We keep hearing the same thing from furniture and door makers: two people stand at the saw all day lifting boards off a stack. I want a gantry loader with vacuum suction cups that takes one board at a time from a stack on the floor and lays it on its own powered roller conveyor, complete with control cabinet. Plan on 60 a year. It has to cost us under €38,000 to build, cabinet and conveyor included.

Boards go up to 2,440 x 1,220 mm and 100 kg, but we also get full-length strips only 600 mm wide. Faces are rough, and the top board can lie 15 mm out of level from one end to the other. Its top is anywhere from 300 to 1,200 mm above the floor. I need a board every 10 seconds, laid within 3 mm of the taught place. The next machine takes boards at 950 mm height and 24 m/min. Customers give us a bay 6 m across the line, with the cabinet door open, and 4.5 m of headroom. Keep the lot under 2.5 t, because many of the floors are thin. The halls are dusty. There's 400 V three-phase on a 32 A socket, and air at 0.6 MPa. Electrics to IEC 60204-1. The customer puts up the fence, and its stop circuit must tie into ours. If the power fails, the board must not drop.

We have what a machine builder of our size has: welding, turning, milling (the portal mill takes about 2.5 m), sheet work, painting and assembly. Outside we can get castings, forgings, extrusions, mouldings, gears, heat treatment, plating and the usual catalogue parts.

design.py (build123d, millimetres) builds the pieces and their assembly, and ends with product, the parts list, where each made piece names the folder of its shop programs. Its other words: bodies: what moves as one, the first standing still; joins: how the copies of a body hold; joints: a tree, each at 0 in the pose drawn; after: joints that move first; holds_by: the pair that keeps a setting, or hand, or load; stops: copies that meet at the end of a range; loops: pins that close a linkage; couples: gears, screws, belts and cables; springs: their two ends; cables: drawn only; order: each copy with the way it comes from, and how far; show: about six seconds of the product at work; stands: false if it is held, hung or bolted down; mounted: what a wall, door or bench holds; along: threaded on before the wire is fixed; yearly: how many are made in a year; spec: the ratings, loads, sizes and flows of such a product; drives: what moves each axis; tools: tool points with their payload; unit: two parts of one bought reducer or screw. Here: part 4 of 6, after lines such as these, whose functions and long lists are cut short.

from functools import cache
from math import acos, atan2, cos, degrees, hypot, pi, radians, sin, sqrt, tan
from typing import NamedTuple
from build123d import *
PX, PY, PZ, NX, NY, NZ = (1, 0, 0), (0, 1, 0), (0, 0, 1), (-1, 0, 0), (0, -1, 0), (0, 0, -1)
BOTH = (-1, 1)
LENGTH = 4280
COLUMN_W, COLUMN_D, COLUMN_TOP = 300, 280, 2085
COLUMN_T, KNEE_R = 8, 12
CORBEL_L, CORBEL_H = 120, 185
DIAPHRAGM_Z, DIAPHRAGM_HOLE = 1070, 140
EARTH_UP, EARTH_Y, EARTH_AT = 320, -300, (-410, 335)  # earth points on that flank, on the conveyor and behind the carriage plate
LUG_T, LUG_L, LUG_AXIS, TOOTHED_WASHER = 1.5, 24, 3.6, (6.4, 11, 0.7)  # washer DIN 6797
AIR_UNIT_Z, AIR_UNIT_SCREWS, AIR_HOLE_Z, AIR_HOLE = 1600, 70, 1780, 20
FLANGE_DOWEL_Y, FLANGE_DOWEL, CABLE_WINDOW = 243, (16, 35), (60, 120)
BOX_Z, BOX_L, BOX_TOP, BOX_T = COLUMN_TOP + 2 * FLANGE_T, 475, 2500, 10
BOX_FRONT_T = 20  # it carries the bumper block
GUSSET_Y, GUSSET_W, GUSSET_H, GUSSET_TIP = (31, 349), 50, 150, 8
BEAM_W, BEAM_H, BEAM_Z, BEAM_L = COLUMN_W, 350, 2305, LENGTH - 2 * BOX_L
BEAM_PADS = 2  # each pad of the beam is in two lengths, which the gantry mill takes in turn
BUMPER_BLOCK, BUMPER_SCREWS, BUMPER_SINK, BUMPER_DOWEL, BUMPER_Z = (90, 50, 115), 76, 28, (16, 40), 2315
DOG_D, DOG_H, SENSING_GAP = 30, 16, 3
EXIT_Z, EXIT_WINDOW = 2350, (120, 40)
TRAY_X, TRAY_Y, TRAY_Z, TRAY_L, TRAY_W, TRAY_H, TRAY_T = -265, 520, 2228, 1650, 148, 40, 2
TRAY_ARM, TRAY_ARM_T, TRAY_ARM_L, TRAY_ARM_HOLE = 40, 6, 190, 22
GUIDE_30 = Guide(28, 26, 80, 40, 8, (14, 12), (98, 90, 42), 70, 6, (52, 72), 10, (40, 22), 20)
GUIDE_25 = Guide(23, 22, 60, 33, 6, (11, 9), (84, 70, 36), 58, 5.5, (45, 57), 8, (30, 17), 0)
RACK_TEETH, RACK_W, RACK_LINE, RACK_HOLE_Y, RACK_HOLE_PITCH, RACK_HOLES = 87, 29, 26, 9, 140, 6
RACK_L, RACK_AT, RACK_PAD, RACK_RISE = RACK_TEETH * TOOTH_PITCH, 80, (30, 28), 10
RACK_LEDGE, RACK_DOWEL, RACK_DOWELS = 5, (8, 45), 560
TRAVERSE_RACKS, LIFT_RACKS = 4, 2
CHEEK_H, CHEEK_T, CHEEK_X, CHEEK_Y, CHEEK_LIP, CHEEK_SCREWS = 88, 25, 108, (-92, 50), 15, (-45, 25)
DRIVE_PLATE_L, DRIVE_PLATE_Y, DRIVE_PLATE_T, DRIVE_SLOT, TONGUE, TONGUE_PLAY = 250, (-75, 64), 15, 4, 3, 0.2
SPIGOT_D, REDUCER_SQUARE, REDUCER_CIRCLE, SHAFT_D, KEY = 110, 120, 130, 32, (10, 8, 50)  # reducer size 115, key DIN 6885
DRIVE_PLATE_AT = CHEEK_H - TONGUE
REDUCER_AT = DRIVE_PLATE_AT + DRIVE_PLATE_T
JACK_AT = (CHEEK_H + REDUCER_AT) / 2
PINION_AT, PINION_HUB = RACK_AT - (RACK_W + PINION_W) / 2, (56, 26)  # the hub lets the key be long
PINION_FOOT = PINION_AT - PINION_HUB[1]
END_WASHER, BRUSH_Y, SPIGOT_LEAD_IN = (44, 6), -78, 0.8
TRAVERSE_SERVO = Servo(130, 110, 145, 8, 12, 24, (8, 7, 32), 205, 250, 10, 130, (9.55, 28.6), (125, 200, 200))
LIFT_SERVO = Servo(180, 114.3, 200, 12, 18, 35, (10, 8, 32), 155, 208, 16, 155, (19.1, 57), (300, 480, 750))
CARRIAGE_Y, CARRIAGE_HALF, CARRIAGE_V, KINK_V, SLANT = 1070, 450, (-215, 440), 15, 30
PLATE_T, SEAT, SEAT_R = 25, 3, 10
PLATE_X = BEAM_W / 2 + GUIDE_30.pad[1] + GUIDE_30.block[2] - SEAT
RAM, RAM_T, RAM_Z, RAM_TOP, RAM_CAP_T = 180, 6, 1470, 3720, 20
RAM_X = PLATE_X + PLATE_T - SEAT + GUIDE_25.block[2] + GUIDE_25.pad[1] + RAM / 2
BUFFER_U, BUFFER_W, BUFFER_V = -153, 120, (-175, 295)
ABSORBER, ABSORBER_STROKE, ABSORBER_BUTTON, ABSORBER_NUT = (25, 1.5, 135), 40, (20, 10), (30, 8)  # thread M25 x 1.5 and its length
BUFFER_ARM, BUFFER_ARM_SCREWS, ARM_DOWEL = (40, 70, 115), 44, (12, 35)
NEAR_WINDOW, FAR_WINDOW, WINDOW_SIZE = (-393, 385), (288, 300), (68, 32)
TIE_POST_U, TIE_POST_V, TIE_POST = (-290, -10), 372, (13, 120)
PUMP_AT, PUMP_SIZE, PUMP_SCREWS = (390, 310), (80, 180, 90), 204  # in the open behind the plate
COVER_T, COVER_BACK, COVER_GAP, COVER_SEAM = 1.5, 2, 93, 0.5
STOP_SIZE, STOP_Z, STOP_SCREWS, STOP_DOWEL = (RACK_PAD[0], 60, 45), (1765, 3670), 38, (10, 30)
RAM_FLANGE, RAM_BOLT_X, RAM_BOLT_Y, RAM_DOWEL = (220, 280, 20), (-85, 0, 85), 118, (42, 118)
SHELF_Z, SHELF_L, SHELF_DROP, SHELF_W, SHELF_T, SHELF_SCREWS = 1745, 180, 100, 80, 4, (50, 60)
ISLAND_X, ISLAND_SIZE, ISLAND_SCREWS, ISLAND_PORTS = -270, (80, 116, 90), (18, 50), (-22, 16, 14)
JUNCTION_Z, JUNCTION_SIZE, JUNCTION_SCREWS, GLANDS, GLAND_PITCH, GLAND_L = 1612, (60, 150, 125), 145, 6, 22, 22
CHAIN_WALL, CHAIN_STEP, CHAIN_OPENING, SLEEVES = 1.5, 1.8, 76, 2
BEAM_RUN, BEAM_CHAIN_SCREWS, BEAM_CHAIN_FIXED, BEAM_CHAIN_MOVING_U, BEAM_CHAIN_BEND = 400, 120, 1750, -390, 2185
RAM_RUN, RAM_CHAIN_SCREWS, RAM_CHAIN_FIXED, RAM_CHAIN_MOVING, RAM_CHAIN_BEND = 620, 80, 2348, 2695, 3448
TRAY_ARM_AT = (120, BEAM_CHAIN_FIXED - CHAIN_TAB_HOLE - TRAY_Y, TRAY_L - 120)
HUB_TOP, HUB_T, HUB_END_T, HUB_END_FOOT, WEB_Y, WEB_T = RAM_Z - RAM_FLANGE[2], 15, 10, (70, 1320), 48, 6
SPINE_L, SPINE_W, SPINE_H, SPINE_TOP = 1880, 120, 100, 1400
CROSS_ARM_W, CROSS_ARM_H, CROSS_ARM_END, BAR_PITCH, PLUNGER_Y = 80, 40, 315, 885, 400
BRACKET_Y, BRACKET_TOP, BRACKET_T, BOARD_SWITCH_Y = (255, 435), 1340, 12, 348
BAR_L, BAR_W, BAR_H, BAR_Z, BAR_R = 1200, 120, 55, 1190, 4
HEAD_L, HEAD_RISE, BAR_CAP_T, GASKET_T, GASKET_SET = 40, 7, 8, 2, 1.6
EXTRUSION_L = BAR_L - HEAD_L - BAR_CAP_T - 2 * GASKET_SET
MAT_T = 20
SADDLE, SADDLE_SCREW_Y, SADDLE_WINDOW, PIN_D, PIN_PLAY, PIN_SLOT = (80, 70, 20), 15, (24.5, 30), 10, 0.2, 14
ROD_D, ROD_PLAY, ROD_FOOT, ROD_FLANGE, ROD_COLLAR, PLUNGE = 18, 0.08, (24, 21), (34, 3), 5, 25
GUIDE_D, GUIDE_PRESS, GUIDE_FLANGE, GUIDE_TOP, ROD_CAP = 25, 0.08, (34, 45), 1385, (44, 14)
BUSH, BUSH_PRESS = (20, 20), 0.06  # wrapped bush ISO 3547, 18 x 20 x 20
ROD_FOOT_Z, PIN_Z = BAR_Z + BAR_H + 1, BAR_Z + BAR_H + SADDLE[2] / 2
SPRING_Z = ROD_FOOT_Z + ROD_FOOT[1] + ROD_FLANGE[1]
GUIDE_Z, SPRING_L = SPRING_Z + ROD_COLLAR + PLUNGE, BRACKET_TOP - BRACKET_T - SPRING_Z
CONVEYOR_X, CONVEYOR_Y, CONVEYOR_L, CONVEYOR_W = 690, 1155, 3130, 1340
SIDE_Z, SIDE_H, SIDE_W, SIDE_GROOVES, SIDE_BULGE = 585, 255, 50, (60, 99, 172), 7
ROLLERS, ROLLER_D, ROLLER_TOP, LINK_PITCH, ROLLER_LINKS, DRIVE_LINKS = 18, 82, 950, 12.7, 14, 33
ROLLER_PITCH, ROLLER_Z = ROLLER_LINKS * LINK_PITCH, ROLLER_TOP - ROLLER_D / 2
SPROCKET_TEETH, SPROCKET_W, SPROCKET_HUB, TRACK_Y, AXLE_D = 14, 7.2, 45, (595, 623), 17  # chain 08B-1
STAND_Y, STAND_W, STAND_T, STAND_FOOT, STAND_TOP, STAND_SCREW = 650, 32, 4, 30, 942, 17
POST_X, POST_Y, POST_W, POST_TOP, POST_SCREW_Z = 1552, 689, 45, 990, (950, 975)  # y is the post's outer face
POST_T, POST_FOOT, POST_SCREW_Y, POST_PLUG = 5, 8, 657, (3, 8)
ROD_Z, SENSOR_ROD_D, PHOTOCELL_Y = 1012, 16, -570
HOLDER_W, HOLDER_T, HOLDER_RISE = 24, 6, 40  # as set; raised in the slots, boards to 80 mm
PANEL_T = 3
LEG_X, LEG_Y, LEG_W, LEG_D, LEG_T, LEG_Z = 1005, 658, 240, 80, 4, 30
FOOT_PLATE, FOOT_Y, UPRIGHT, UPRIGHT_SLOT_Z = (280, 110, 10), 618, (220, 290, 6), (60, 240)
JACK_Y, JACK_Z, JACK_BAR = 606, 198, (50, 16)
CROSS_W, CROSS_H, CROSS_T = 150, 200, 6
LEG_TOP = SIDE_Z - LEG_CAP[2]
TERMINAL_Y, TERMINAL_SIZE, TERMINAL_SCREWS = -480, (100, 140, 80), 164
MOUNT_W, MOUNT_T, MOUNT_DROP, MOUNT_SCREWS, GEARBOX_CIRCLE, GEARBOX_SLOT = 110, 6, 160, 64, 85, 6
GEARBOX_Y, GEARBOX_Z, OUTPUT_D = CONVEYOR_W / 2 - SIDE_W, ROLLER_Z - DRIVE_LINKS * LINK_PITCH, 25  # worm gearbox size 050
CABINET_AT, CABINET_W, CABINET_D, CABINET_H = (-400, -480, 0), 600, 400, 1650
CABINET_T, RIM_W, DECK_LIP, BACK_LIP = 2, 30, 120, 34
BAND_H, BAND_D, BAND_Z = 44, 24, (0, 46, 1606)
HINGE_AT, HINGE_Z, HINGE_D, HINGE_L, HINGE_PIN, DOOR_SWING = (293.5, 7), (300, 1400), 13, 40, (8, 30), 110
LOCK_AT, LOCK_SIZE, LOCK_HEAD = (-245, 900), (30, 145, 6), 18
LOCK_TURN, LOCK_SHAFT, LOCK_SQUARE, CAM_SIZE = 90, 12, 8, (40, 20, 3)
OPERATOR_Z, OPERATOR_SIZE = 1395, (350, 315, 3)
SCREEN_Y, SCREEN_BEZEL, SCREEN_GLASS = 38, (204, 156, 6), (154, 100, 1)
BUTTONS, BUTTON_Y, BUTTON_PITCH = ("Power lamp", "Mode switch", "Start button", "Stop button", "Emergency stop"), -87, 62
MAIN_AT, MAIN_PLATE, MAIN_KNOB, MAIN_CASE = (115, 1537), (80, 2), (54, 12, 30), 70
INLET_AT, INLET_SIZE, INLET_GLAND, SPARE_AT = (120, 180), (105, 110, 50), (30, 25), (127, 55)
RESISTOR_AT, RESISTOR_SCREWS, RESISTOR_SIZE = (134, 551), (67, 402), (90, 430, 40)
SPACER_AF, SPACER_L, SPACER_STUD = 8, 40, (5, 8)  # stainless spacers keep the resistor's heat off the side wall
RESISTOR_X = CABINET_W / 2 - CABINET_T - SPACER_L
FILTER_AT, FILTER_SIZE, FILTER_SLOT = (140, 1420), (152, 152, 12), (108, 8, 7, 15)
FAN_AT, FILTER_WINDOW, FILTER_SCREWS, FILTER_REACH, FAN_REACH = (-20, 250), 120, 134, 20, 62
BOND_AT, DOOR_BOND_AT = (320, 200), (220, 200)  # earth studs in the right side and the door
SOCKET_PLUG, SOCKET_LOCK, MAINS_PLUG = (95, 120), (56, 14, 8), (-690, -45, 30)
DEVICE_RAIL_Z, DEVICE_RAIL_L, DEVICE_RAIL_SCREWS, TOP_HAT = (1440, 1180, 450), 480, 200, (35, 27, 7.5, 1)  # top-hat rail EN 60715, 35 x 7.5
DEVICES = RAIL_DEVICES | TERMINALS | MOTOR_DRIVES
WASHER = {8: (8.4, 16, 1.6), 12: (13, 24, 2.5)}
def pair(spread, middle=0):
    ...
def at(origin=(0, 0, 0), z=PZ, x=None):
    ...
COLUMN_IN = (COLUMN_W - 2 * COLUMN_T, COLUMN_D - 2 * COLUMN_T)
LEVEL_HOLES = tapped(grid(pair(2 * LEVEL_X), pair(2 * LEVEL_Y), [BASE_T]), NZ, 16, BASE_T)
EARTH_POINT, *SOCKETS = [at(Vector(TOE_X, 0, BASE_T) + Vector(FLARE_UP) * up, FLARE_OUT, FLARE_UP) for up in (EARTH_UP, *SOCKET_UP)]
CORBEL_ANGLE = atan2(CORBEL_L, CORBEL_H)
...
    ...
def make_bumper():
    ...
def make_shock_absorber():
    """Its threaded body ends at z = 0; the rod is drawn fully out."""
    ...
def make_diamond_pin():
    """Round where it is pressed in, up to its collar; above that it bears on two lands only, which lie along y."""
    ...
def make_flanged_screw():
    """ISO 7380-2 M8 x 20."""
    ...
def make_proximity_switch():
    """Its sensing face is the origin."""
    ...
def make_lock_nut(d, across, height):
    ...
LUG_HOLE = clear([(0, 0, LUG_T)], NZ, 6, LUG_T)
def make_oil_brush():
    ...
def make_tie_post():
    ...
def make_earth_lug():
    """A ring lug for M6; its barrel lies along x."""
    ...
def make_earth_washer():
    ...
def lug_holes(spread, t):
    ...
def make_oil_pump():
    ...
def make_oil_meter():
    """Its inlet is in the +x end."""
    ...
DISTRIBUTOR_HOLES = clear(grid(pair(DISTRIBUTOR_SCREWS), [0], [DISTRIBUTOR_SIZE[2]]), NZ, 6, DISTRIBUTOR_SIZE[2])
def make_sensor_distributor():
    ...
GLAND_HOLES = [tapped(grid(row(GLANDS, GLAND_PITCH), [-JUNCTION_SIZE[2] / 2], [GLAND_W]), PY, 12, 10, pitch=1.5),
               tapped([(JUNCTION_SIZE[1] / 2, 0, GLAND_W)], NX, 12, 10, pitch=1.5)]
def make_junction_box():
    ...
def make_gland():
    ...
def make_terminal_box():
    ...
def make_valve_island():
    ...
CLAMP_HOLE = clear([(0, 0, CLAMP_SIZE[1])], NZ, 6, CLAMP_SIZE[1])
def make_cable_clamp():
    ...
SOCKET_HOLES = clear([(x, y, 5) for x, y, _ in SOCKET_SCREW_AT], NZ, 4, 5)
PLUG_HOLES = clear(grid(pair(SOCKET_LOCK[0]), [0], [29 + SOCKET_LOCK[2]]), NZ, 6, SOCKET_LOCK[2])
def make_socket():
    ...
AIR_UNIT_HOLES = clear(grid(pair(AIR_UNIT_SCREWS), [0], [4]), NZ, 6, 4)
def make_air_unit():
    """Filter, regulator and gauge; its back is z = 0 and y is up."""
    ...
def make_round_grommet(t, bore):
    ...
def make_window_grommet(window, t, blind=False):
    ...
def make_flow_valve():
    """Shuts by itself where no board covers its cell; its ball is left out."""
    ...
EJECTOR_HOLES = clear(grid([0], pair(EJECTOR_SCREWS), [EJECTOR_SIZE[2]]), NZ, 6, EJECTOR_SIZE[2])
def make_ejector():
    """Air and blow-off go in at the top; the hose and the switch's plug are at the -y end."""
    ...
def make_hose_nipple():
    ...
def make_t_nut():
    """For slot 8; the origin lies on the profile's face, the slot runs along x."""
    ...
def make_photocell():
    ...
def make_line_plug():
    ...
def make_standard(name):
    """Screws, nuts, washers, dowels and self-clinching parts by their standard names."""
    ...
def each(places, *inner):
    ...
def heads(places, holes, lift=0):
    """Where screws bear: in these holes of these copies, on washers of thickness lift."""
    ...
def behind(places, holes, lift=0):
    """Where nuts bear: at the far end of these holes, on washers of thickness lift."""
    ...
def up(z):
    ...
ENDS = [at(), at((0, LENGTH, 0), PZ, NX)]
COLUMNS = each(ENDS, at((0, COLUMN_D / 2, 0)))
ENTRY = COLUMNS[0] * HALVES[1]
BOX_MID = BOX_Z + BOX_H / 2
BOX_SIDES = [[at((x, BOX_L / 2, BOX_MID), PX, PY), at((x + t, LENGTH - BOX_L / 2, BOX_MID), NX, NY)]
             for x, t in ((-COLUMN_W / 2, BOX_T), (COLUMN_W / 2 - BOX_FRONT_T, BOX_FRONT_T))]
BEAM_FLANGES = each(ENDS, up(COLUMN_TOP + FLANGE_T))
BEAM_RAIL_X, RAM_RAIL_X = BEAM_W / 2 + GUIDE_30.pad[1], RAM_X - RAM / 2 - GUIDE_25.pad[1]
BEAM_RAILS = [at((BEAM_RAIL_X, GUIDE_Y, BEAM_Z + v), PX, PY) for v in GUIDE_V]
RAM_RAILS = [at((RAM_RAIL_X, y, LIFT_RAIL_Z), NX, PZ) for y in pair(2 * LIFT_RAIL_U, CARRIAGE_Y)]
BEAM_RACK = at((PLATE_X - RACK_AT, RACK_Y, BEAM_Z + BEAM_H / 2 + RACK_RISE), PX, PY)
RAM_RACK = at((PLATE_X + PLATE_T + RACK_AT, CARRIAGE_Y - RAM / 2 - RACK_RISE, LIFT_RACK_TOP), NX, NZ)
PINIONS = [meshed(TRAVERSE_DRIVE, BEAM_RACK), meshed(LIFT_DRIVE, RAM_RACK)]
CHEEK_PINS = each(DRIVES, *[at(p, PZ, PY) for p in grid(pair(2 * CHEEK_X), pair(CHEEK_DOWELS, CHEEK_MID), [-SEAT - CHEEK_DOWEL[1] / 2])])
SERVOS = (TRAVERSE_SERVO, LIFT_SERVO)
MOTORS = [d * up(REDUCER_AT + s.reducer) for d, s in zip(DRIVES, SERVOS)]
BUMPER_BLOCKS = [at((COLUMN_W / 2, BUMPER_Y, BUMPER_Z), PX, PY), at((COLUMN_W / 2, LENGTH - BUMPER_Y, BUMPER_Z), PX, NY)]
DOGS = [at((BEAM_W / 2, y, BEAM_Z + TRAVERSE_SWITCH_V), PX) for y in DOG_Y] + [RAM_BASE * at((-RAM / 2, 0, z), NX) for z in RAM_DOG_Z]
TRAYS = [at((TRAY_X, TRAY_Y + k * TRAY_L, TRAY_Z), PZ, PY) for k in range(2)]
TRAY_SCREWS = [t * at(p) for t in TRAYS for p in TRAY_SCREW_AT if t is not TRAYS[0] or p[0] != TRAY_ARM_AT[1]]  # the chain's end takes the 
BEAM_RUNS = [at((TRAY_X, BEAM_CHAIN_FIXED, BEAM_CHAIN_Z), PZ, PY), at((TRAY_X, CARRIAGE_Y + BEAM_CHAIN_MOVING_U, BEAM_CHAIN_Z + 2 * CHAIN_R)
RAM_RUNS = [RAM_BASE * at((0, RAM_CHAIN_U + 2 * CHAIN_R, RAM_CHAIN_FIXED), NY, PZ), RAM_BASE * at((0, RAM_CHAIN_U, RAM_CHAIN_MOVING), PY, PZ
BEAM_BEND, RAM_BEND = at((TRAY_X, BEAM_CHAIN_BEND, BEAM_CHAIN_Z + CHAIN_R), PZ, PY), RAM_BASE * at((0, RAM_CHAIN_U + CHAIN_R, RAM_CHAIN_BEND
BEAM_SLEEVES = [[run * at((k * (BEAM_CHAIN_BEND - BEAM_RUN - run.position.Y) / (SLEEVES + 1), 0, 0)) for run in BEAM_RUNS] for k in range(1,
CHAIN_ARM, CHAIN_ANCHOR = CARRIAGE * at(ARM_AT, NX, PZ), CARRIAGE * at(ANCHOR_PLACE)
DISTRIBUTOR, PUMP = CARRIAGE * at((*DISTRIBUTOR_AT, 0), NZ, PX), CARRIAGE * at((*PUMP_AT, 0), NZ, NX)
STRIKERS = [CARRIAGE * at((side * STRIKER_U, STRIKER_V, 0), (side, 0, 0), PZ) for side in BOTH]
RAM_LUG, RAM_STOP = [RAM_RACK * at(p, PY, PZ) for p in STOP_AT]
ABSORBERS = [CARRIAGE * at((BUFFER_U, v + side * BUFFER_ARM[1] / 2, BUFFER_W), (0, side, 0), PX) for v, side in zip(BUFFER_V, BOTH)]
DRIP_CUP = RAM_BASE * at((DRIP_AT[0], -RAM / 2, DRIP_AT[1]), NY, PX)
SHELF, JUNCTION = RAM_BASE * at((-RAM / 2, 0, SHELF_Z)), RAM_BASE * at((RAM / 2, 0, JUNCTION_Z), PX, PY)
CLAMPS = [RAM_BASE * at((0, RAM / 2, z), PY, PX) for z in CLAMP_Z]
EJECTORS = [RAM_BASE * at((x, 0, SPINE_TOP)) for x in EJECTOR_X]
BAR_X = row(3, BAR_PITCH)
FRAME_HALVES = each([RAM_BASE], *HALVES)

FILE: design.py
CROSS_ARMS = [RAM_BASE * at((x, side * SPINE_W / 2, BRACKET_TOP + CROSS_ARM_H / 2), (0, side, 0), (-side, 0, 0)) for x in BAR_X for side in BOTH]
PLUNGERS = [RAM_BASE * at((x, side * PLUNGER_Y, 0), PZ, (side, 0, 0)) for x in BAR_X for side in BOTH]
SADDLES = each(PLUNGERS, up(BAR_Z + BAR_H))
BARS = [RAM_BASE * at((x, BAR_L / 2 - BAR_CAP_T - GASKET_SET, BAR_Z + BAR_H / 2), NY, PX) for x in BAR_X]
BAR_HEADS, BAR_CAPS = each(BARS, up(EXTRUSION_L + GASKET_SET)), each(BARS, at((0, 0, -GASKET_SET), NZ, NX))
LIMIT_SWITCHES = ([CARRIAGE * at((*p, BEAM_W / 2 + DOG_H + SENSING_GAP - PLATE_X)) for p in LIMIT_SWITCH_AT[0]]
                  + [CARRIAGE * at((*p, RAM_X - RAM / 2 - DOG_H - SENSING_GAP - PLATE_X), NZ) for p in LIMIT_SWITCH_AT[1]])
BOARD_SWITCHES = [RAM_BASE * at((0, y, BAR_Z + BAR_H + PLUNGE + SENSING_GAP)) for y in pair(2 * BOARD_SWITCH_Y)]
CONVEYOR_SIDES = [CONVEYOR * half for half in HALVES]
LEGS = [side * at((x * way, LEG_Y, 0)) for x in pair(2 * LEG_X) for side, way in zip(CONVEYOR_SIDES, (1, -1))]
LEG_CAPS = each(LEGS, at((0, -LEG_D / 2, LEG_TOP)))
STANDS = each(CONVEYOR_SIDES, *[at((x, STAND_Y, SIDE_TOP)) for x in ROLLER_X])
POSTS = [side * at((POST_X * way, POST_Y - POST_W / 2, SIDE_TOP)) for side, way in zip(CONVEYOR_SIDES, (1, -1))]
HOLDERS = each(POSTS, at((0, POST_W / 2, ROD_Z - SIDE_TOP), PY, NX))
SIDE_RAILS = each(CONVEYOR_SIDES, at((-CONVEYOR_L / 2, CONVEYOR_W / 2, SIDE_Z), PX, PY))
RAIL_ENDS = each(CONVEYOR_SIDES, at((CONVEYOR_L / 2, 0, SIDE_Z + SIDE_H / 2), PX, PY))
ROLLER_AXES = [CONVEYOR * at((x, 0, ROLLER_Z), PY, PX) for x in ROLLER_X]
GUARDS, TROUGHS = [[CONVEYOR * at((x, 0, 0)) for x in middles] for middles in (GUARD_X, TROUGH_X)]
TERMINAL = CONVEYOR * at((LEG_X, TERMINAL_Y, LEG_TOP))
GEARBOX, OUTPUT = CONVEYOR * at((ROLLER_X[0], GEARBOX_Y, GEARBOX_Z)), CONVEYOR * at((ROLLER_X[0], TRACK_Y[0], GEARBOX_Z), PY, (1, 0, 1))
AIR_UNIT = ENTRY * at((COLUMN_W / 2, 0, AIR_UNIT_Z), PX, PY)
EARTH_LUGS = [ENTRY * EARTH_POINT, CONVEYOR * at((LEG_X, EARTH_Y, LEG_TOP), PZ, NY), CARRIAGE * at((*EARTH_AT, 0), NZ, NX)]
LINE_PLUG = (2520, 930, 30)
CABINET = at(CABINET_AT)
DOOR, BOARD = CABINET * at((0, 0, DOOR_MID), NY, PX), CABINET * at((0, BOARD_Y, 0), NY, PX)
OPERATOR, LOCK = [CABINET * at((x, 0, z), NY, PX) for x, z in ((0, OPERATOR_Z), LOCK_AT)]
SCREEN, ROOF = OPERATOR * at((0, SCREEN_Y, OPERATOR_SIZE[2])), CABINET * up(CABINET_H)
HINGES, STAY_PINS = [CABINET * at((*HINGE_AT, z)) for z in HINGE_Z], [CABINET * at(p) for p in STAY_PIVOTS]
MAIN, INLET = [CABINET * at((WALL_X, *p), PX, PY) for p in (MAIN_AT, INLET_AT)]
RESISTOR = CABINET * at((RESISTOR_X, *RESISTOR_AT), NX, PY)
WALL_GUARD = CABINET * at((WALL_X + SPACER_L + CABINET_T, *RESISTOR_AT), PX, PY)
BOND_LUGS = [CABINET * at((WALL_X - CABINET_T, *BOND_AT), NX, PZ), CABINET * at((DOOR_BOND_AT[0], CABINET_T, DOOR_BOND_AT[1]), PY, PZ)]
DEVICE_RAILS = [BOARD * at((0, z, 0)) for z in DEVICE_RAIL_Z]

PLACES = {
    # columns
    "Base plate": COLUMNS,
    "Column face": each(COLUMNS, at((0, -COLUMN_IN[1] / 2, 0), NY, PX), at((0, COLUMN_D / 2, 0), NY, PX)),
    "Flank": [COLUMNS[0], *each(COLUMNS[1:], *HALVES)],
    "Entry flank": [ENTRY],
    "Diaphragm": each(COLUMNS, up(DIAPHRAGM_Z)),
    "Corbel cheek": each(ENDS, *[at((x, COLUMN_D, COLUMN_TOP), PX, PY) for x in (-COLUMN_W / 2, COLUMN_IN[0] / 2)]),
    "Corbel plate": each(ENDS, at((0, COLUMN_D + sum(CORBEL_SPAN) / 2 * sin(CORBEL_ANGLE), COLUMN_TOP - CORBEL_H + sum(CORBEL_SPAN) / 2 * cos(CORBEL_ANGLE)),
                                  (0, -cos(CORBEL_ANGLE), sin(CORBEL_ANGLE)), PX)),
    "Cap plate": each(ENDS, up(COLUMN_TOP)),
    "Levelling screw": heads(COLUMNS, LEVEL_HOLES, 30),
    "Levelling nut": heads(COLUMNS, LEVEL_HOLES),
    "Socket": each([ENTRY], *SOCKETS),
    "Socket screw": heads(each([ENTRY], *SOCKETS), SOCKET_HOLES),
    "Earth lug": EARTH_LUGS,
    "Earth washer": heads(EARTH_LUGS, LUG_HOLE),
    "Earth screw": heads(EARTH_LUGS, LUG_HOLE, TOOTHED_WASHER[2]),
    "Air unit": [AIR_UNIT],
    "Air unit screw": heads([AIR_UNIT], AIR_UNIT_HOLES),
    "Air grommet": [ENTRY * at((COLUMN_W / 2, 0, AIR_HOLE_Z), PX)],
    # beam
    "Beam flange": BEAM_FLANGES,
    "Flange dowel": heads(BEAM_FLANGES, FLANGE_DOWELS, -FLANGE_DOWEL[1]),
    "Flange bolt": heads(BEAM_FLANGES, BEAM_FLANGE_HOLES[0]),
    "Box back": BOX_SIDES[0],
    "Box front": BOX_SIDES[1],
    "Box end": [at(((BOX_T - BOX_FRONT_T) / 2, y, BOX_MID), NY, PX) for y in (BOX_T, BOX_L, LENGTH, LENGTH - BOX_L + BOX_T)],
    "Box top": each(ENDS, at((0, BOX_L / 2, BOX_TOP - BOX_T))),
    "Gusset": each(ENDS, *[at((side * COLUMN_W / 2, y, BOX_Z), (0, -side, 0), (side, 0, 0)) for side in BOTH for y in GUSSET_Y]),
    "Beam tube": [at((0, BOX_L, BEAM_Z), PY, PX)],
    "Beam rail pad": each(BEAM_RAILS, *[at((k * GUIDE_30.length / BEAM_PADS, 0, 0)) for k in range(BEAM_PADS)]),
    "Beam rack pad": [BEAM_RACK * at((k * TRAVERSE_RACKS * RACK_L / BEAM_PADS, 0, 0)) for k in range(BEAM_PADS)],
    "Tray arm": [at((-BEAM_W / 2, TRAY_Y + k * TRAY_L + y + TRAY_ARM_HOLE, TRAY_Z), NX, NZ) for k in range(2) for y in TRAY_ARM_AT],
    "Chain tray": TRAYS,
    "Tray screw": TRAY_SCREWS,
    "Chain end screw": heads(BEAM_RUNS[:1], chain_tab_holes(BEAM_CHAIN_SCREWS)),
    "Cable grommet": [BOX_SIDES[0][0] * at(((COLUMN_D - BOX_L) / 2, EXIT_Z - BOX_MID, 0))],
    "Blind grommet": [BOX_SIDES[0][1] * at(((COLUMN_D - BOX_L) / 2, EXIT_Z - BOX_MID, 0))],
    "Beam rail": BEAM_RAILS,
    "Beam rail screw": heads(BEAM_RAILS, rail_screw_holes(GUIDE_30)),
    "Beam rack": [BEAM_RACK],
    "Beam rack screw": heads([BEAM_RACK], rack_screw_holes(TRAVERSE_RACKS)),
    "Beam rack dowel": heads([BEAM_RACK], rack_dowel_holes(TRAVERSE_RACKS, RACK_W, RACK_W), -RACK_DOWEL[1]),
    "Bumper dowel": each(BUMPER_BLOCKS, up(-BUMPER_DOWEL[1] / 2)),
    "Bumper block": BUMPER_BLOCKS,
    "Bumper screw": heads(BUMPER_BLOCKS, BUMPER_BLOCK_HOLES[0]),
    "Bumper": heads(BUMPER_BLOCKS, BUMPER_BLOCK_HOLES[1]),
    "Switch dog": DOGS,
    "Dog screw": heads(DOGS, DOG_HOLE),
    "Beam chain run": BEAM_RUNS,
    "Beam chain outer sleeve": BEAM_SLEEVES[0],
    "Beam chain inner sleeve": BEAM_SLEEVES[1],
    "Beam chain bend": [BEAM_BEND],
    # carriage
    "Traverse block": [at((BEAM_RAIL_X, CARRIAGE_Y + u, BEAM_Z + v), PX, (0, -u, 0)) for u, v in TRAVERSE_BLOCKS],
    "Traverse block screw": heads([CARRIAGE], TRAVERSE_BLOCK_HOLES),
    "Carriage plate": [CARRIAGE],
    "Striker": STRIKERS,
    "Striker screw": heads(STRIKERS, STRIKER_HOLES),
    "Lift block": [at((RAM_RAIL_X, CARRIAGE_Y + u, BEAM_Z + v), NX, (0, 0, -v)) for u, v in LIFT_BLOCKS],
    "Lift block screw": heads([CARRIAGE], LIFT_BLOCK_HOLES),
    "Arm dowel": heads([CARRIAGE], ARM_DOWEL_HOLES, -ARM_DOWEL[1] / 2),
    "Buffer arm": [CARRIAGE * at((BUFFER_U, v, PLATE_T)) for v in BUFFER_V],
    "Buffer arm screw": heads([CARRIAGE], BUFFER_ARM_SCREW_HOLES),
    "Lift buffer": ABSORBERS,
    "Lift buffer nut": each(ABSORBERS, at((0, 0, -BUFFER_ARM[1]), NZ, PY)),
    "Drive cheek": each(DRIVES, *[at((x - CHEEK_T / 2, 0, 0), PX, PY) for x in pair(2 * CHEEK_X)]),
    "Cheek dowel": CHEEK_PINS[::2],
    "Cheek pin": CHEEK_PINS[1::2],
    "Cheek screw": [p for holes in CHEEK_SCREW_HOLES for p in heads([CARRIAGE], holes)],
    "Jack screw": each(DRIVES, *[at((x, DRIVE_PLATE_Y[0] - 25, JACK_AT), NY) for x in pair(2 * CHEEK_X)]),
    "Jack nut": each(DRIVES, *[at((x, CHEEK_Y[0], JACK_AT), NY) for x in pair(2 * CHEEK_X)]),
    "Drive plate": each(DRIVES, up(DRIVE_PLATE_AT)),
    "Drive washer": each(DRIVES, *[at((x, y, REDUCER_AT)) for x, y, _ in DRIVE_SCREW_AT]),
    "Drive screw": each(DRIVES, *[at((x, y, REDUCER_AT + WASHER[12][2])) for x, y, _ in DRIVE_SCREW_AT]),
    "Reducer screw": heads(each(DRIVES, up(DRIVE_PLATE_AT)), DRIVE_PLATE_HOLES),
    **{f"{axis} {name}": [place] for axis, d, p, m in zip(("Traverse", "Lift"), DRIVES, PINIONS, MOTORS) for name, place in (
        ("reducer", d * up(REDUCER_AT)), ("reducer output", p * up(REDUCER_AT)), ("reducer input", d * up(REDUCER_AT)), ("motor", m), ("rotor", m))},
    **{f"{axis} motor screw": each([m], *map(at, motor_holes(s, s.flange))) for axis, m, s in zip(("Traverse", "Lift"), MOTORS, SERVOS)},
    **{f"{axis} motor key": [m * motor_key_at(s)] for axis, m, s in zip(("Traverse", "Lift"), MOTORS, SERVOS)},
    "Collar screw": [d * up(REDUCER_AT) * at(collar_seat(s), PY) for d, s in zip(DRIVES, SERVOS)],
    "Pinion": each(PINIONS, up(PINION_AT)),
    "Pinion key": each(PINIONS, at(KEY_AT)),
    "End washer": each(PINIONS, at((0, 0, PINION_FOOT), NZ)),
    "Pinion screw": each(PINIONS, at((0, 0, PINION_FOOT - END_WASHER[1]), NZ)),
    "Oil brush": each(DRIVES, at((0, BRUSH_Y, 0))),
    "Oil pump": [PUMP],
    "Pump screw": heads([PUMP], lug_holes(PUMP_SCREWS, 4)),
    "Oil meter": each([CARRIAGE], *METERS),
    "Meter screw": heads(each([CARRIAGE], *METERS), METER_HOLES),
    "Sensor distributor": [DISTRIBUTOR],
    "Distributor screw": heads([DISTRIBUTOR], DISTRIBUTOR_HOLES),
    "Plate grommet": [CARRIAGE * at((*window, 0)) for window in (NEAR_WINDOW, FAR_WINDOW)],
    "Tie post": [CARRIAGE * at((u, TIE_POST_V, 0), NZ, PX) for u in TIE_POST_U],
    "Limit switch": LIMIT_SWITCHES,
    "Board switch": BOARD_SWITCHES,
    "Switch nut": ([CARRIAGE * at((*p, PLATE_T)) for p in LIMIT_SWITCH_AT[0]] + [CARRIAGE * at((*p, 0), NZ) for p in LIMIT_SWITCH_AT[1]]
                   + [RAM_BASE * at((0, y, BRACKET_TOP)) for y in pair(2 * BOARD_SWITCH_Y)]),
    "Chain arm": [CHAIN_ARM],
    "Chain anchor": [CHAIN_ANCHOR],
    "Chain bracket screw": heads([CHAIN_ARM], ARM_HOLES[1]) + heads([CHAIN_ANCHOR], ANCHOR_HOLES[1]),
    "Chain screw": heads(BEAM_RUNS[1:], chain_tab_holes(BEAM_CHAIN_SCREWS)) + heads(RAM_RUNS, chain_tab_holes(RAM_CHAIN_SCREWS)),
    "Ram chain run": RAM_RUNS,
    "Ram chain bend": [RAM_BEND],
    "Near cover": [CARRIAGE],
    "Far cover": [CARRIAGE],
    "Cover screw": [p for holes in RIM_HOLES for p in heads([CARRIAGE], holes, COVER_T)],
    # ram
    "Ram flange": [RAM_BASE * up(HUB_TOP)],
    "Ram tube": [RAM_BASE * up(RAM_Z)],
    "Ram cap": [RAM_BASE * up(RAM_TOP - RAM_CAP_T)],
    "Ram rail pad": RAM_RAILS,
    "Ram rack pad": [RAM_RACK],
    "Ram rail": RAM_RAILS,
    "Ram rail screw": heads(RAM_RAILS, rail_screw_holes(GUIDE_25)),
    "Ram rack": [RAM_RACK],
    "Ram rack screw": heads([RAM_RACK], rack_screw_holes(LIFT_RACKS)),
    "Ram rack dowel": heads([RAM_RACK], rack_dowel_holes(LIFT_RACKS, RACK_W, RACK_W), -RACK_DOWEL[1]),
    "Ram rib": [RAM_BASE * at((RAM_RACK.position.X + RACK_PAD[0] - RAM_X, -RAM / 2 - RACK_PAD[1], 0), NY, PX)],
    "Ram lug": [RAM_LUG],
    "Stop dowel": [RAM_STOP * up(-STOP_DOWEL[1] / 2)],
    "Ram stop": [RAM_STOP],
    "Stop screw": heads([RAM_STOP], STOP_HOLES[0]),
    "Drip cup": [DRIP_CUP],
    "Drip cup screw": heads([DRIP_CUP], DRIP_HOLES[0]),
    "Valve shelf": [SHELF],
    "Shelf screw": heads([SHELF], SHELF_HOLES[0]),

    "Valve island": [RAM_BASE * at((ISLAND_X, 0, SHELF_Z))],
    "Island screw": heads([SHELF], SHELF_HOLES[1]),
    "Junction box": [JUNCTION],
    "Junction screw": heads([JUNCTION], lug_holes(JUNCTION_SCREWS, 4)),
    "Gland": [p for holes in GLAND_HOLES for p in heads([JUNCTION], holes)],
    "Cable clamp": CLAMPS,
    "Clamp screw": heads(CLAMPS, CLAMP_HOLE),
    # cup frame
    "Hub plate": [RAM_BASE * up(HUB_TOP)],
    "Hub web": each(FRAME_HALVES, at((0, WEB_Y, SPINE_TOP + WEB_H / 2), NY, PX)),
    "Hub end": each(FRAME_HALVES, at((RAM_FLANGE[0] / 2 - HUB_END_T, 0, SPINE_TOP), PX, PY)),
    "Hub dowel": [RAM_BASE * at((x, y, HUB_TOP - HUB_T)) for x, y, _ in RAM_DOWEL_AT],
    "Hub bolt": [RAM_BASE * at((x, y, RAM_Z)) for x, y, _ in RAM_BOLT_AT],
    "Ejector": EJECTORS,
    "Ejector screw": heads(EJECTORS, EJECTOR_HOLES),
    "Spine": [RAM_BASE * at((-SPINE_L / 2, 0, SPINE_TOP - SPINE_H / 2), PX, PY)],
    "Spine cap": each(FRAME_HALVES, at((SPINE_L / 2, 0, SPINE_TOP - SPINE_H / 2), PX, PY)),
    "Cross arm": CROSS_ARMS,
    "Arm cap": each(CROSS_ARMS, up(CROSS_ARM_L)),
    "Plunger bracket": each(PLUNGERS, up(BRACKET_TOP - BRACKET_T)),
    "Plunger guide": each(PLUNGERS, up(BRACKET_TOP)),
    "Guide bush": each(PLUNGERS, up(GUIDE_Z + 0.5), up(GUIDE_TOP - BUSH[1] - 0.5)),
    "Plunger spring": each(PLUNGERS, up(SPRING_Z)),
    "Plunger rod": each(PLUNGERS[::2], up(ROD_FOOT_Z)),
    "Slotted rod": each(PLUNGERS[1::2], up(ROD_FOOT_Z)),
    "Plunger cap": each(PLUNGERS, up(GUIDE_TOP)),
    "Plunger cap screw": heads(each(PLUNGERS, up(GUIDE_TOP)), ROD_CAP_HOLE),
    "Saddle": SADDLES,
    "Saddle pin": heads(SADDLES, SADDLE_HOLES[1], -SADDLE[0]),
    "Saddle screw": heads(SADDLES, SADDLE_HOLES[0]),
    "Bar nut": each(SADDLES, *[at((x, y, 0), PZ, PY) for x, y, _ in SADDLE_HOLES[0].at]),
    "Vacuum bar": BARS,
    "Bar gasket": each(BARS, up(-GASKET_SET / 2), up(EXTRUSION_L + GASKET_SET / 2)),
    "Bar head": BAR_HEADS,
    "Bar head screw": heads(BAR_HEADS, HEAD_HOLES[0]),
    "Bar cap": BAR_CAPS,
    "Bar cap screw": heads(BAR_CAPS, BAR_CAP_HOLES),
    "Hose nipple": heads(BAR_HEADS, HEAD_HOLES[3]),
    "Flow valve": each(BARS, *[at(p, PY) for p in BAR_HOLES[0].at]),
    "Suction mat": [RAM_BASE * at((x, 0, BAR_Z - MAT_T), PZ, PY) for x in BAR_X],
    # conveyor
    "Leg": LEGS,
    "Leg cap": LEG_CAPS,
    "Cross member": [CONVEYOR * at((x, -CROSS_L / 2, LEG_TOP - CROSS_H / 2), PY, PX) for x in pair(2 * LEG_X)],
    "Foot plate": each(LEGS, at((0, FOOT_Y - LEG_Y, 0))),
    "Foot upright": each(LEGS, at((0, -LEG_T, FOOT_PLATE[2]), NY, PX)),
    "Foot bolt": heads(LEGS, LEG_BOLT_HOLES),
    "Foot washer": each(LEGS, *[at((x, -LEG_T - UPRIGHT[2], z), NY) for x, _, z in LEG_BOLT_HOLES.at]),
    "Foot nut": each(LEGS, *[at((x, -LEG_T - UPRIGHT[2] - WASHER[12][2], z), NY) for x, _, z in LEG_BOLT_HOLES.at]),
    "Jack bar": each(LEGS, at((0, JACK_Y - LEG_Y, JACK_Z))),
    "Jack bar screw": [p for leg in LEGS for holes in LEG_JACK_HOLES for p in heads([leg], holes)],
    "Height screw": each(LEGS, at((0, JACK_Y - LEG_Y, FOOT_PLATE[2] + 220))),
    "Height nut": each(LEGS, at((0, JACK_Y - LEG_Y, JACK_Z + JACK_BAR[1] / 2))),
    "Drive side rail": SIDE_RAILS[:1],
    "Side rail": SIDE_RAILS[1:],
    "Leg screw": heads(LEG_CAPS, LEG_CAP_HOLES),
    "End panel": [RAIL_ENDS[0] * up(-CONVEYOR_L - PANEL_T)],
    "Outfeed panel": RAIL_ENDS[:1],
    "Panel screw": heads(RAIL_ENDS, PANEL_HOLES),
    "Roller stand": STANDS,
    "Post foot": POSTS,
    "Sensor post": each(POSTS, up(POST_FOOT)),
    "Post plug": each(POSTS, up(POST_FOOT + POST_L)),
    "Stand screw": heads(STANDS, STAND_FOOT_HOLE),
    "Post screw": heads(POSTS, POST_FOOT_HOLE),
    "Rod holder": HOLDERS,
    "Holder screw": heads(each(POSTS, up(POST_FOOT)), POST_HOLES, HOLDER_T),
    "Roller": ROLLER_AXES,
    "Roller axle": ROLLER_AXES,
    "Axle screw": each(STANDS, at((0, 0, ROLLER_Z - SIDE_TOP), PY)),
    "Roller chain": [axis * up(TRACK_Y[(k + 1) % 2]) for k, axis in enumerate(ROLLER_AXES[:-1])],
    "Drive chain": [CONVEYOR * at((ROLLER_X[0], TRACK_Y[0], GEARBOX_Z), PY, PZ)],
    "Chain trough": TROUGHS,
    "Trough screw": heads(TROUGHS, TROUGH_HOLES),
    "Chain guard": GUARDS[:1],
    "Outfeed guard": GUARDS[1:],
    "Guard screw": heads(GUARDS, GUARD_HOLES),
    "Drive hood": [GEARBOX * at(z=NY, x=PX)],
    "Hood screw": heads([GEARBOX * at(z=NY, x=PX)], HOOD_HOLES),
    "Gearmotor mount": [GEARBOX],
    "Mount screw": heads([GEARBOX], MOUNT_HOLES),
    "Gearmotor": [GEARBOX],
    "Gearmotor shaft": [OUTPUT],
    "Gearmotor washer": heads([GEARBOX], GEARBOX_HOLES, MOUNT_T),
    "Gearmotor screw": heads([GEARBOX], GEARBOX_HOLES, MOUNT_T + WASHER[8][2]),
    "Sprocket key": [OUTPUT * at((OUTPUT_D / 2 - 4, 0, sum(SPROCKET_Y) / 2))],
    "Drive sprocket": [OUTPUT],
    "Sprocket screw": heads([OUTPUT], SPROCKET_SCREW),
    "Sensor rod": [CONVEYOR * at((POST_X, 0, ROD_Z), PY)],
    "Sensor rod screw": heads(HOLDERS, HOLDER_HOLE),
    "Photocell": [CONVEYOR * at((POST_X, PHOTOCELL_Y, ROD_Z), NY, PX)],
    "Terminal box": [TERMINAL],
    "Terminal screw": heads([TERMINAL], lug_holes(TERMINAL_SCREWS, 4)),
    "Line plug": [at(LINE_PLUG, PX)],
    # control cabinet
    "Cabinet deck": [CABINET * at(z=NZ, x=NX), ROOF],
    "Cabinet left side": [CABINET],
    "Cabinet right side": [CABINET],
    "Cabinet band": [CABINET * at((0, 0, z + BAND_H / 2), NY, PX) for z in BAND_Z],
    "Door seal": [DOOR * up(-BAND_D)],
    "Eye bolt": heads([ROOF], DECK_HOLES),
    "Eye washer": behind([ROOF], DECK_HOLES),
    "Eye nut": behind([ROOF], DECK_HOLES, WASHER[12][2]),
    "Bond stud": each(BOND_LUGS, up(-CABINET_T)),
    "Bond lug": BOND_LUGS,
    "Bond washer": heads(BOND_LUGS, LUG_HOLE),
    "Bond nut": heads(BOND_LUGS, LUG_HOLE, TOOTHED_WASHER[2]),
    "Main switch": [MAIN * up(-CABINET_T)],
    "Main plate": [MAIN],
    "Main knob": [MAIN * up(MAIN_PLATE[1])],
    "Mains inlet": [INLET],
    "Inlet screw": heads([CABINET], INLET_SCREW_HOLES),
    "Mains plug": [at(MAINS_PLUG, NX)],
    "Spare grommet": heads([CABINET], SPARE_HOLE),
    "Braking resistor": [RESISTOR],
    "Resistor spacer": heads([RESISTOR], RESISTOR_THREADS) + heads([CABINET], RESISTOR_SCREW_HOLES),  # the outer four clamp the wall
    "Wall guard": [WALL_GUARD],
    "Wall guard screw": heads([WALL_GUARD], WALL_GUARD_HOLES),
    "Outlet filter": [CABINET * at((-WALL_X, *FILTER_AT), NX, NY)],
    "Filter fan": [CABINET * at((FAN_AT[0], CABINET_D, FAN_AT[1]), PY, NX)],
    "Filter screw": heads([CABINET], FILTER_SCREW_HOLES) + heads([CABINET], FAN_SCREW_HOLES),
    "Cabinet gland": heads([CABINET], OUTLET_HOLES),
    "Gland nut": behind([CABINET], OUTLET_HOLES),
    "Socket plug": each([ENTRY], *SOCKETS),
    "Plug screw": heads(each([ENTRY], *SOCKETS), PLUG_HOLES),
    "Cabinet back": [CABINET],
    "Back nut": [p for holes in BACK_NUT_HOLES for p in heads([CABINET], holes)],
    "Back screw": [p for holes in BACK_SCREW_HOLES for p in heads([CABINET], holes)],
    "Standoff": [CABINET * at(p, NY) for p in STANDOFF_HOLES.at],
    "Mounting plate": [BOARD],
    "Mounting screw": heads([BOARD], BOARD_SCREW_HOLES),
    "Device rail": DEVICE_RAILS,
    "Device rail screw": heads(DEVICE_RAILS, DEVICE_RAIL_HOLES),
    **{name: [BOARD * at((x, device.z, 0)) for x in device.xs] for name, device in DEVICES.items()},
    "Device screw": heads([BOARD], BOARD_THREADS[1], 4),
    "Cabinet door": [DOOR],
    "Hinge pin": HINGES,
    "Hinge socket": HINGES,
    "Stay block": STAY_PINS,
    "Stay screw": STAY_PINS,
    "Door stay": [CABINET * at(STAY_PIVOTS[0], PZ, STAY_SHUT)],
    "Lock case": [LOCK],
    "Lock handle": [LOCK],
    "Lock cam": [LOCK * up(-CAM_AT)],
    "Cam screw": [LOCK * at((0, 0, -CAM_AT - CAM_SIZE[2]), NZ)],
    "Operator panel": [OPERATOR],
    "Panel stud": [OPERATOR * at(p, NZ) for p in OPERATOR_STUD_HOLES.at],
    "Panel nut": behind([OPERATOR], OPERATOR_STUD_HOLES, CABINET_T),
    "Touch screen": [SCREEN],
    "Screen glass": [SCREEN * up(SCREEN_BEZEL[2] - SCREEN_GLASS[2])],
    "Screen nut": heads([OPERATOR], SCREEN_STUD_HOLES),
    **{name: [place] for name, place in zip(BUTTONS, heads([OPERATOR], BUTTON_HOLES))},
    "Ring nut": behind([OPERATOR], BUTTON_HOLES) + [LOCK * at((0, 0, -CABINET_T), NZ)],
}

# Screws on the carriage, the ram and the rollers, and those in turning shafts, go in with medium thread locker.
# The screws of the bars' heads and caps are tightened until the gaskets are squeezed from 2 to 1.6 mm. The earth lugs lie on bare metal.
STANDARD = {
    "Levelling screw": "ISO4017 M16x50", "Levelling nut": "ISO4032 M16", "Socket screw": "ISO4762 M4x12", "Earth screw": "ISO7380 M6x10",
    "Air unit screw": "ISO4762 M6x12", "Flange dowel": "ISO2338 16x35", "Flange bolt": "ISO4762 M16x35", "Tray screw": "ISO7380 M6x8",
    "Chain end screw": "ISO7380 M6x12", "Beam rail screw": "ISO4762 M8x25", "Beam rack screw": "ISO4762 M8x35", "Beam rack dowel": "ISO2338 8x45",
    "Bumper dowel": "ISO2338 16x40", "Bumper screw": "ISO4762 M12x80", "Dog screw": "ISO10642 M6x25", "Traverse block screw": "ISO4762 M10x25",
    "Striker screw": "ISO4762 M10x35", "Lift block screw": "ISO4762 M8x25", "Buffer arm screw": "ISO4762 M12x30", "Arm dowel": "ISO2338 12x35",
    "Cheek dowel": "ISO2338 10x30", "Cheek screw": "ISO4762 M10x40", "Jack screw": "ISO4017 M8x25", "Jack nut": "ISO4032 M8", "Drive washer": "ISO7089 M12",
    "Drive screw": "ISO4762 M12x35", "Reducer screw": "ISO4762 M8x20", "Traverse motor screw": "ISO4762 M8x25", "Lift motor screw": "ISO4762 M12x35",
    "Collar screw": "ISO4762 M6x25", "Pinion screw": "ISO4762 M12x30", "Pump screw": "ISO4762 M6x20", "Meter screw": "ISO4762 M6x30",
    "Distributor screw": "ISO4762 M6x40", "Chain bracket screw": "ISO4762 M8x20", "Chain screw": "ISO4762 M6x12", "Cover screw": "ISO7380 M5x12",
    "Ram rail screw": "ISO4762 M6x20", "Ram rack screw": "ISO4762 M8x35", "Ram rack dowel": "ISO2338 8x45", "Stop dowel": "ISO2338 10x30",
    "Drip cup screw": "ISO4762 M6x50", "Stop screw": "ISO4762 M8x50", "Shelf screw": "ISO4762 M6x12", "Island screw": "ISO4762 M6x12", "Junction screw": "ISO4762 M6x12",
    "Clamp screw": "ISO4762 M6x40", "Hub dowel": "ISO2338 10x30", "Hub bolt": "ISO4762 M12x35",
    "Ejector screw": "ISO4762 M6x60", "Plunger cap screw": "ISO10642 M8x30",
    "Saddle pin": "ISO2338 10x80", "Saddle screw": "ISO4762 M8x30", "Bar head screw": "ISO4762 M6x50", "Bar cap screw": "ISO4762 M6x25",
    "Foot bolt": "ISO4017 M12x25", "Foot washer": "ISO7089 M12", "Foot nut": "ISO4032 M12", "Jack bar screw": "ISO7380 M8x16",
    "Height screw": "ISO4017 M16x220", "Height nut": "ISO4032 M16", "Leg screw": "ISO4762 M8x20", "Panel screw": "ISO7380 M8x20",
    "Stand screw": "ISO4762 M8x16", "Post screw": "ISO4762 M8x20", "Holder screw": "ISO7380 M6x12", "Trough screw": "ISO7380 M5x12",
    "Guard screw": "ISO7380 M5x12", "Hood screw": "ISO7380 M5x12", "Mount screw": "ISO4762 M8x20", "Gearmotor washer": "ISO7089 M8",
    "Gearmotor screw": "ISO4762 M8x20", "Sprocket screw": "ISO4026 M6x10", "Sensor rod screw": "ISO7380 M6x16", "Terminal screw": "ISO4762 M6x10",
    "Eye washer": "ISO7089 M12", "Eye nut": "ISO4032 M12", "Bond stud": "STUD M6x16", "Bond nut": "ISO4032 M6", "Inlet screw": "ISO7380 M5x12",
    "Wall guard screw": "ISO7380 M5x12", "Filter screw": "ISO7380 M5x12", "Back nut": "CLINCH M5", "Back screw": "ISO7380 M5x12", "Standoff": "STANDOFF M6x20",
    "Mounting screw": "ISO4762 M6x12", "Device rail screw": "ISO7380 M5x12", "Device screw": "ISO4762 M6x12", "Cam screw": "ISO7380 M6x10",
    "Panel stud": "STUD M6x16", "Panel nut": "ISO4032 M6", "Screen nut": "ISO4032 M4", "Plug screw": "ISO4762 M6x20",
}


def placed(name, piece=None):
    piece = make_standard(STANDARD[name]) if piece is None else piece
    return [place * piece for place in PLACES[name]]


if __name__ == "__main__":
    assembly = Compound(children=[
        *placed("Base plate", make_base_plate()),  # Base plate
        *placed("Column face", make_column_face()),  # Column face
        *placed("Flank", make_flank()),  # Flank
        *placed("Entry flank", make_entry_flank()),  # Entry flank
        *placed("Diaphragm", make_diaphragm()),  # Diaphragm
        *placed("Corbel cheek", make_corbel_cheek()),  # Corbel cheek
        *placed("Corbel plate", make_corbel_plate()),  # Corbel plate
        *placed("Cap plate", make_cap_plate()),  # Cap plate
        *placed("Levelling screw"),  # Levelling screw
        *placed("Levelling nut"),  # Levelling nut
        *placed("Socket", make_socket()),  # Socket
        *placed("Socket screw"),  # Socket screw
        *placed("Earth lug", make_earth_lug()),  # Earth lug
        *placed("Earth washer", make_earth_washer()),  # Earth washer
        *placed("Earth screw"),  # Earth screw
        *placed("Air unit", make_air_unit()),  # Air unit
        *placed("Air unit screw"),  # Air unit screw
        *placed("Air grommet", make_round_grommet(COLUMN_T, 12.4)),  # Air grommet
        *placed("Beam flange", make_beam_flange()),  # Beam flange
        *placed("Flange dowel"),  # Flange dowel
        *placed("Flange bolt"),  # Flange bolt
        *placed("Box back", make_box_back()),  # Box back
        *placed("Box front", make_box_front()),  # Box front
        *placed("Box end", make_box_end()),  # Box end
        *placed("Box top", make_box_top()),  # Box top
        *placed("Gusset", make_gusset()),  # Gusset
        *placed("Beam tube", make_beam_tube()),  # Beam tube
        *placed("Beam rail pad", make_beam_rail_pad()),  # Beam rail pad
        *placed("Beam rack pad", make_beam_rack_pad()),  # Beam rack pad
        *placed("Tray arm", make_tray_arm()),  # Tray arm
        *placed("Chain tray", make_chain_tray()),  # Chain tray
        *placed("Tray screw"),  # Tray screw
        *placed("Chain end screw"),  # Chain end screw
        *placed("Cable grommet", make_window_grommet(EXIT_WINDOW, BOX_T)),  # Cable grommet
        *placed("Blind grommet", make_window_grommet(EXIT_WINDOW, BOX_T, blind=True)),  # Blind grommet
        *placed("Beam rail", make_rail(GUIDE_30)),  # Beam rail
        *placed("Beam rail screw"),  # Beam rail screw
        *placed("Beam rack", make_rack(TRAVERSE_RACKS)),  # Beam rack
        *placed("Beam rack screw"),  # Beam rack screw
        *placed("Beam rack dowel"),  # Beam rack dowel
        *placed("Bumper dowel"),  # Bumper dowel
        *placed("Bumper block", make_bumper_block()),  # Bumper block
        *placed("Bumper screw"),  # Bumper screw
        *placed("Bumper", make_bumper()),  # Bumper
        *placed("Switch dog", make_switch_dog()),  # Switch dog
        *placed("Dog screw"),  # Dog screw
        *placed("Beam chain run", make_chain_run(BEAM_RUN, BEAM_CHAIN_SCREWS)),  # Beam chain run
        *placed("Beam chain outer sleeve", make_chain_sleeve(BEAM_RUN, 1)),  # Beam chain outer sleeve
        *placed("Beam chain inner sleeve", make_chain_sleeve(BEAM_RUN, 2)),  # Beam chain inner sleeve
        *placed("Beam chain bend", make_chain_bend(BEAM_RUN, SLEEVES + 1)),  # Beam chain bend
        *placed("Traverse block", make_ball_block(GUIDE_30)),  # Traverse block
        *placed("Traverse block screw"),  # Traverse block screw
        *placed("Carriage plate", make_carriage_plate()),  # Carriage plate
        *placed("Striker", make_striker()),  # Striker
        *placed("Striker screw"),  # Striker screw
        *placed("Lift block", make_ball_block(GUIDE_25)),  # Lift block
        *placed("Lift block screw"),  # Lift block screw
        *placed("Arm dowel"),  # Arm dowel
        *placed("Buffer arm", make_buffer_arm()),  # Buffer arm
        *placed("Buffer arm screw"),  # Buffer arm screw
        *placed("Lift buffer", make_shock_absorber()),  # Lift buffer
        *placed("Lift buffer nut", make_lock_nut(ABSORBER[0], *ABSORBER_NUT)),  # Lift buffer nut
        *placed("Drive cheek", make_drive_cheek()),  # Drive cheek
        *placed("Cheek dowel"),  # Cheek dowel
        *placed("Cheek pin", make_diamond_pin()),  # Cheek pin
        *placed("Cheek screw"),  # Cheek screw
        *placed("Jack screw"),  # Jack screw
        *placed("Jack nut"),  # Jack nut
        *placed("Drive plate", make_drive_plate()),  # Drive plate
        *placed("Drive washer"),  # Drive washer
        *placed("Drive screw"),  # Drive screw
        *placed("Reducer screw"),  # Reducer screw
        *placed("Traverse reducer", make_reducer(TRAVERSE_SERVO)),  # Traverse reducer
        *placed("Traverse reducer output", make_reducer_output()),  # Traverse reducer output
        *placed("Traverse reducer input", make_reducer_input(TRAVERSE_SERVO)),  # Traverse reducer input
        *placed("Traverse motor", make_servo(TRAVERSE_SERVO)),  # Traverse motor
        *placed("Traverse rotor", make_rotor(TRAVERSE_SERVO)),  # Traverse rotor
        *placed("Lift reducer", make_reducer(LIFT_SERVO)),  # Lift reducer
        *placed("Lift reducer output", make_reducer_output()),  # Lift reducer output
        *placed("Lift reducer input", make_reducer_input(LIFT_SERVO)),  # Lift reducer input
        *placed("Lift motor", make_servo(LIFT_SERVO)),  # Lift motor
        *placed("Lift rotor", make_rotor(LIFT_SERVO)),  # Lift rotor
        *placed("Traverse motor screw"),  # Traverse motor screw
        *placed("Lift motor screw"),  # Lift motor screw
        *placed("Traverse motor key", make_key(*TRAVERSE_SERVO.key)),  # Traverse motor key
        *placed("Lift motor key", make_key(*LIFT_SERVO.key)),  # Lift motor key
        *placed("Collar screw"),  # Collar screw
        *placed("Pinion", make_pinion()),  # Pinion
        *placed("Pinion key", make_key(*KEY)),  # Pinion key
        *placed("End washer", make_end_washer()),  # End washer
        *placed("Pinion screw"),  # Pinion screw
        *placed("Oil brush", make_oil_brush()),  # Oil brush
        *placed("Oil pump", make_oil_pump()),  # Oil pump
        *placed("Pump screw"),  # Pump screw
        *placed("Oil meter", make_oil_meter()),  # Oil meter
        *placed("Meter screw"),  # Meter screw
        *placed("Sensor distributor", make_sensor_distributor()),  # Sensor distributor
        *placed("Distributor screw"),  # Distributor screw
        *placed("Plate grommet", make_window_grommet(WINDOW_SIZE, PLATE_T)),  # Plate grommet
        *placed("Tie post", make_tie_post()),  # Tie post
        *placed("Limit switch", make_proximity_switch()),  # Limit switch
        *placed("Board switch", make_proximity_switch()),  # Board switch
        *placed("Switch nut", make_lock_nut(18, 24, 4)),  # Switch nut
        *placed("Chain arm", make_chain_arm()),  # Chain arm
        *placed("Chain anchor", make_chain_anchor()),  # Chain anchor
        *placed("Chain bracket screw"),  # Chain bracket screw
        *placed("Chain screw"),  # Chain screw
        *placed("Ram chain run", make_chain_run(RAM_RUN, RAM_CHAIN_SCREWS)),  # Ram chain run
        *placed("Ram chain bend", make_chain_bend(RAM_RUN, 1)),  # Ram chain bend
        *placed("Near cover", make_near_cover()),  # Near cover
        *placed("Far cover", make_far_cover()),  # Far cover
        *placed("Cover screw"),  # Cover screw
        *placed("Ram flange", make_ram_flange()),  # Ram flange
        *placed("Ram tube", make_ram_tube()),  # Ram tube
        *placed("Ram cap", make_ram_cap()),  # Ram cap
        *placed("Ram rail pad", make_ram_rail_pad()),  # Ram rail pad
        *placed("Ram rack pad", make_ram_rack_pad()),  # Ram rack pad
        *placed("Ram rail", make_rail(GUIDE_25)),  # Ram rail
        *placed("Ram rail screw"),  # Ram rail screw
        *placed("Ram rack", make_rack(LIFT_RACKS)),  # Ram rack
        *placed("Ram rack screw"),  # Ram rack screw

        *placed("Ram rack dowel"),  # Ram rack dowel
        *placed("Ram rib", make_ram_rib()),  # Ram rib
        *placed("Ram lug", make_ram_lug()),  # Ram lug
        *placed("Stop dowel"),  # Stop dowel
        *placed("Ram stop", make_ram_stop()),  # Ram stop
        *placed("Stop screw"),  # Stop screw
        *placed("Drip cup", make_drip_cup()),  # Drip cup
        *placed("Drip cup screw"),  # Drip cup screw
        *placed("Valve shelf", make_valve_shelf()),  # Valve shelf
        *placed("Shelf screw"),  # Shelf screw
        *placed("Valve island", make_valve_island()),  # Valve island
        *placed("Island screw"),  # Island screw
        *placed("Junction box", make_junction_box()),  # Junction box
        *placed("Junction screw"),  # Junction screw
        *placed("Gland", make_gland()),  # Gland
        *placed("Cable clamp", make_cable_clamp()),  # Cable clamp
        *placed("Clamp screw"),  # Clamp screw
        *placed("Hub plate", make_hub_plate()),  # Hub plate
        *placed("Hub web", make_hub_web()),  # Hub web
        *placed("Hub end", make_hub_end()),  # Hub end
        *placed("Hub dowel"),  # Hub dowel
        *placed("Hub bolt"),  # Hub bolt
        *placed("Ejector", make_ejector()),  # Ejector
        *placed("Ejector screw"),  # Ejector screw
        *placed("Spine", make_spine()),  # Spine
        *placed("Spine cap", make_spine_cap()),  # Spine cap
        *placed("Cross arm", make_cross_arm()),  # Cross arm
        *placed("Arm cap", make_arm_cap()),  # Arm cap
        *placed("Plunger bracket", make_plunger_bracket()),  # Plunger bracket
        *placed("Plunger guide", make_plunger_guide()),  # Plunger guide
        *placed("Guide bush", make_guide_bush()),  # Guide bush
        *placed("Plunger spring", make_plunger_spring()),  # Plunger spring
        *placed("Plunger rod", make_plunger_rod()),  # Plunger rod
        *placed("Slotted rod", make_slotted_rod()),  # Slotted rod
        *placed("Plunger cap", make_plunger_cap()),  # Plunger cap
        *placed("Plunger cap screw"),  # Plunger cap screw
        *placed("Saddle", make_saddle()),  # Saddle
        *placed("Saddle pin"),  # Saddle pin
        *placed("Saddle screw"),  # Saddle screw
        *placed("Bar nut", make_t_nut()),  # Bar nut
        *placed("Vacuum bar", make_vacuum_bar()),  # Vacuum bar
        *placed("Bar gasket", make_bar_gasket()),  # Bar gasket
        *placed("Bar head", make_bar_head()),  # Bar head
        *placed("Bar head screw"),  # Bar head screw
        *placed("Bar cap", make_bar_cap()),  # Bar cap
        *placed("Bar cap screw"),  # Bar cap screw
        *placed("Hose nipple", make_hose_nipple()),  # Hose nipple
        *placed("Flow valve", make_flow_valve()),  # Flow valve
        *placed("Suction mat", make_suction_mat()),  # Suction mat
        *placed("Leg", make_leg()),  # Leg
        *placed("Leg cap", make_leg_cap()),  # Leg cap
        *placed("Cross member", make_cross_member()),  # Cross member
        *placed("Foot plate", make_foot_plate()),  # Foot plate
        *placed("Foot upright", make_foot_upright()),  # Foot upright
        *placed("Foot bolt"),  # Foot bolt
        *placed("Foot washer"),  # Foot washer
        *placed("Foot nut"),  # Foot nut
        *placed("Jack bar", make_jack_bar()),  # Jack bar
        *placed("Jack bar screw"),  # Jack bar screw
        *placed("Height screw"),  # Height screw
        *placed("Height nut"),  # Height nut
        *placed("Drive side rail", make_drive_side_rail()),  # Drive side rail
        *placed("Side rail", make_side_rail()),  # Side rail
        *placed("Leg screw"),  # Leg screw
        *placed("End panel", make_end_panel()),  # End panel
        *placed("Outfeed panel", make_outfeed_panel()),  # Outfeed panel
        *placed("Panel screw"),  # Panel screw
        *placed("Roller stand", make_roller_stand()),  # Roller stand
        *placed("Post foot", make_post_foot()),  # Post foot
        *placed("Sensor post", make_sensor_post()),  # Sensor post
        *placed("Post plug", make_post_plug()),  # Post plug
        *placed("Stand screw"),  # Stand screw
        *placed("Post screw"),  # Post screw
        *placed("Rod holder", make_rod_holder()),  # Rod holder
        *placed("Holder screw"),  # Holder screw
        *placed("Roller", make_roller()),  # Roller
        *placed("Roller axle", make_roller_axle()),  # Roller axle
        *placed("Axle screw", make_flanged_screw()),  # Axle screw
        *placed("Roller chain", make_roller_chain(ROLLER_LINKS)),  # Roller chain
        *placed("Drive chain", make_roller_chain(DRIVE_LINKS)),  # Drive chain
        *placed("Chain trough", make_chain_trough()),  # Chain trough
        *placed("Trough screw"),  # Trough screw
        *placed("Chain guard", make_chain_guard()),  # Chain guard
        *placed("Outfeed guard", make_outfeed_guard()),  # Outfeed guard
        *placed("Guard screw"),  # Guard screw
        *placed("Drive hood", make_drive_hood()),  # Drive hood
        *placed("Hood screw"),  # Hood screw
        *placed("Gearmotor mount", make_gearmotor_mount()),  # Gearmotor mount
        *placed("Mount screw"),  # Mount screw
        *placed("Gearmotor", make_gearmotor()),  # Gearmotor
        *placed("Gearmotor shaft", make_gearmotor_shaft()),  # Gearmotor shaft
        *placed("Gearmotor washer"),  # Gearmotor washer
        *placed("Gearmotor screw"),  # Gearmotor screw
        *placed("Sprocket key", make_key(*OUTPUT_KEY)),  # Sprocket key
        *placed("Drive sprocket", make_drive_sprocket()),  # Drive sprocket
        *placed("Sprocket screw"),  # Sprocket screw
        *placed("Sensor rod", make_sensor_rod()),  # Sensor rod
        *placed("Sensor rod screw"),  # Sensor rod screw
        *placed("Photocell", make_photocell()),  # Photocell
        *placed("Terminal box", make_terminal_box()),  # Terminal box
        *placed("Terminal screw"),  # Terminal screw
        *placed("Line plug", make_line_plug()),  # Line plug
        *placed("Cabinet deck", make_cabinet_deck()),  # Cabinet deck
        *placed("Cabinet left side", make_cabinet_left_side()),  # Cabinet left side
        *placed("Cabinet right side", make_cabinet_right_side()),  # Cabinet right side
        *placed("Cabinet band", make_cabinet_band()),  # Cabinet band
        *placed("Door seal", make_door_seal()),  # Door seal
        *placed("Eye bolt", make_eye_bolt()),  # Eye bolt
        *placed("Eye washer"),  # Eye washer
        *placed("Eye nut"),  # Eye nut
        *placed("Bond stud"),  # Bond stud
        *placed("Bond lug", make_earth_lug()),  # Bond lug
        *placed("Bond washer", make_earth_washer()),  # Bond washer
        *placed("Bond nut"),  # Bond nut
        *placed("Main switch", make_main_switch()),  # Main switch
        *placed("Main plate", make_main_plate()),  # Main plate
        *placed("Main knob", make_main_knob()),  # Main knob
        *placed("Mains inlet", make_mains_inlet()),  # Mains inlet
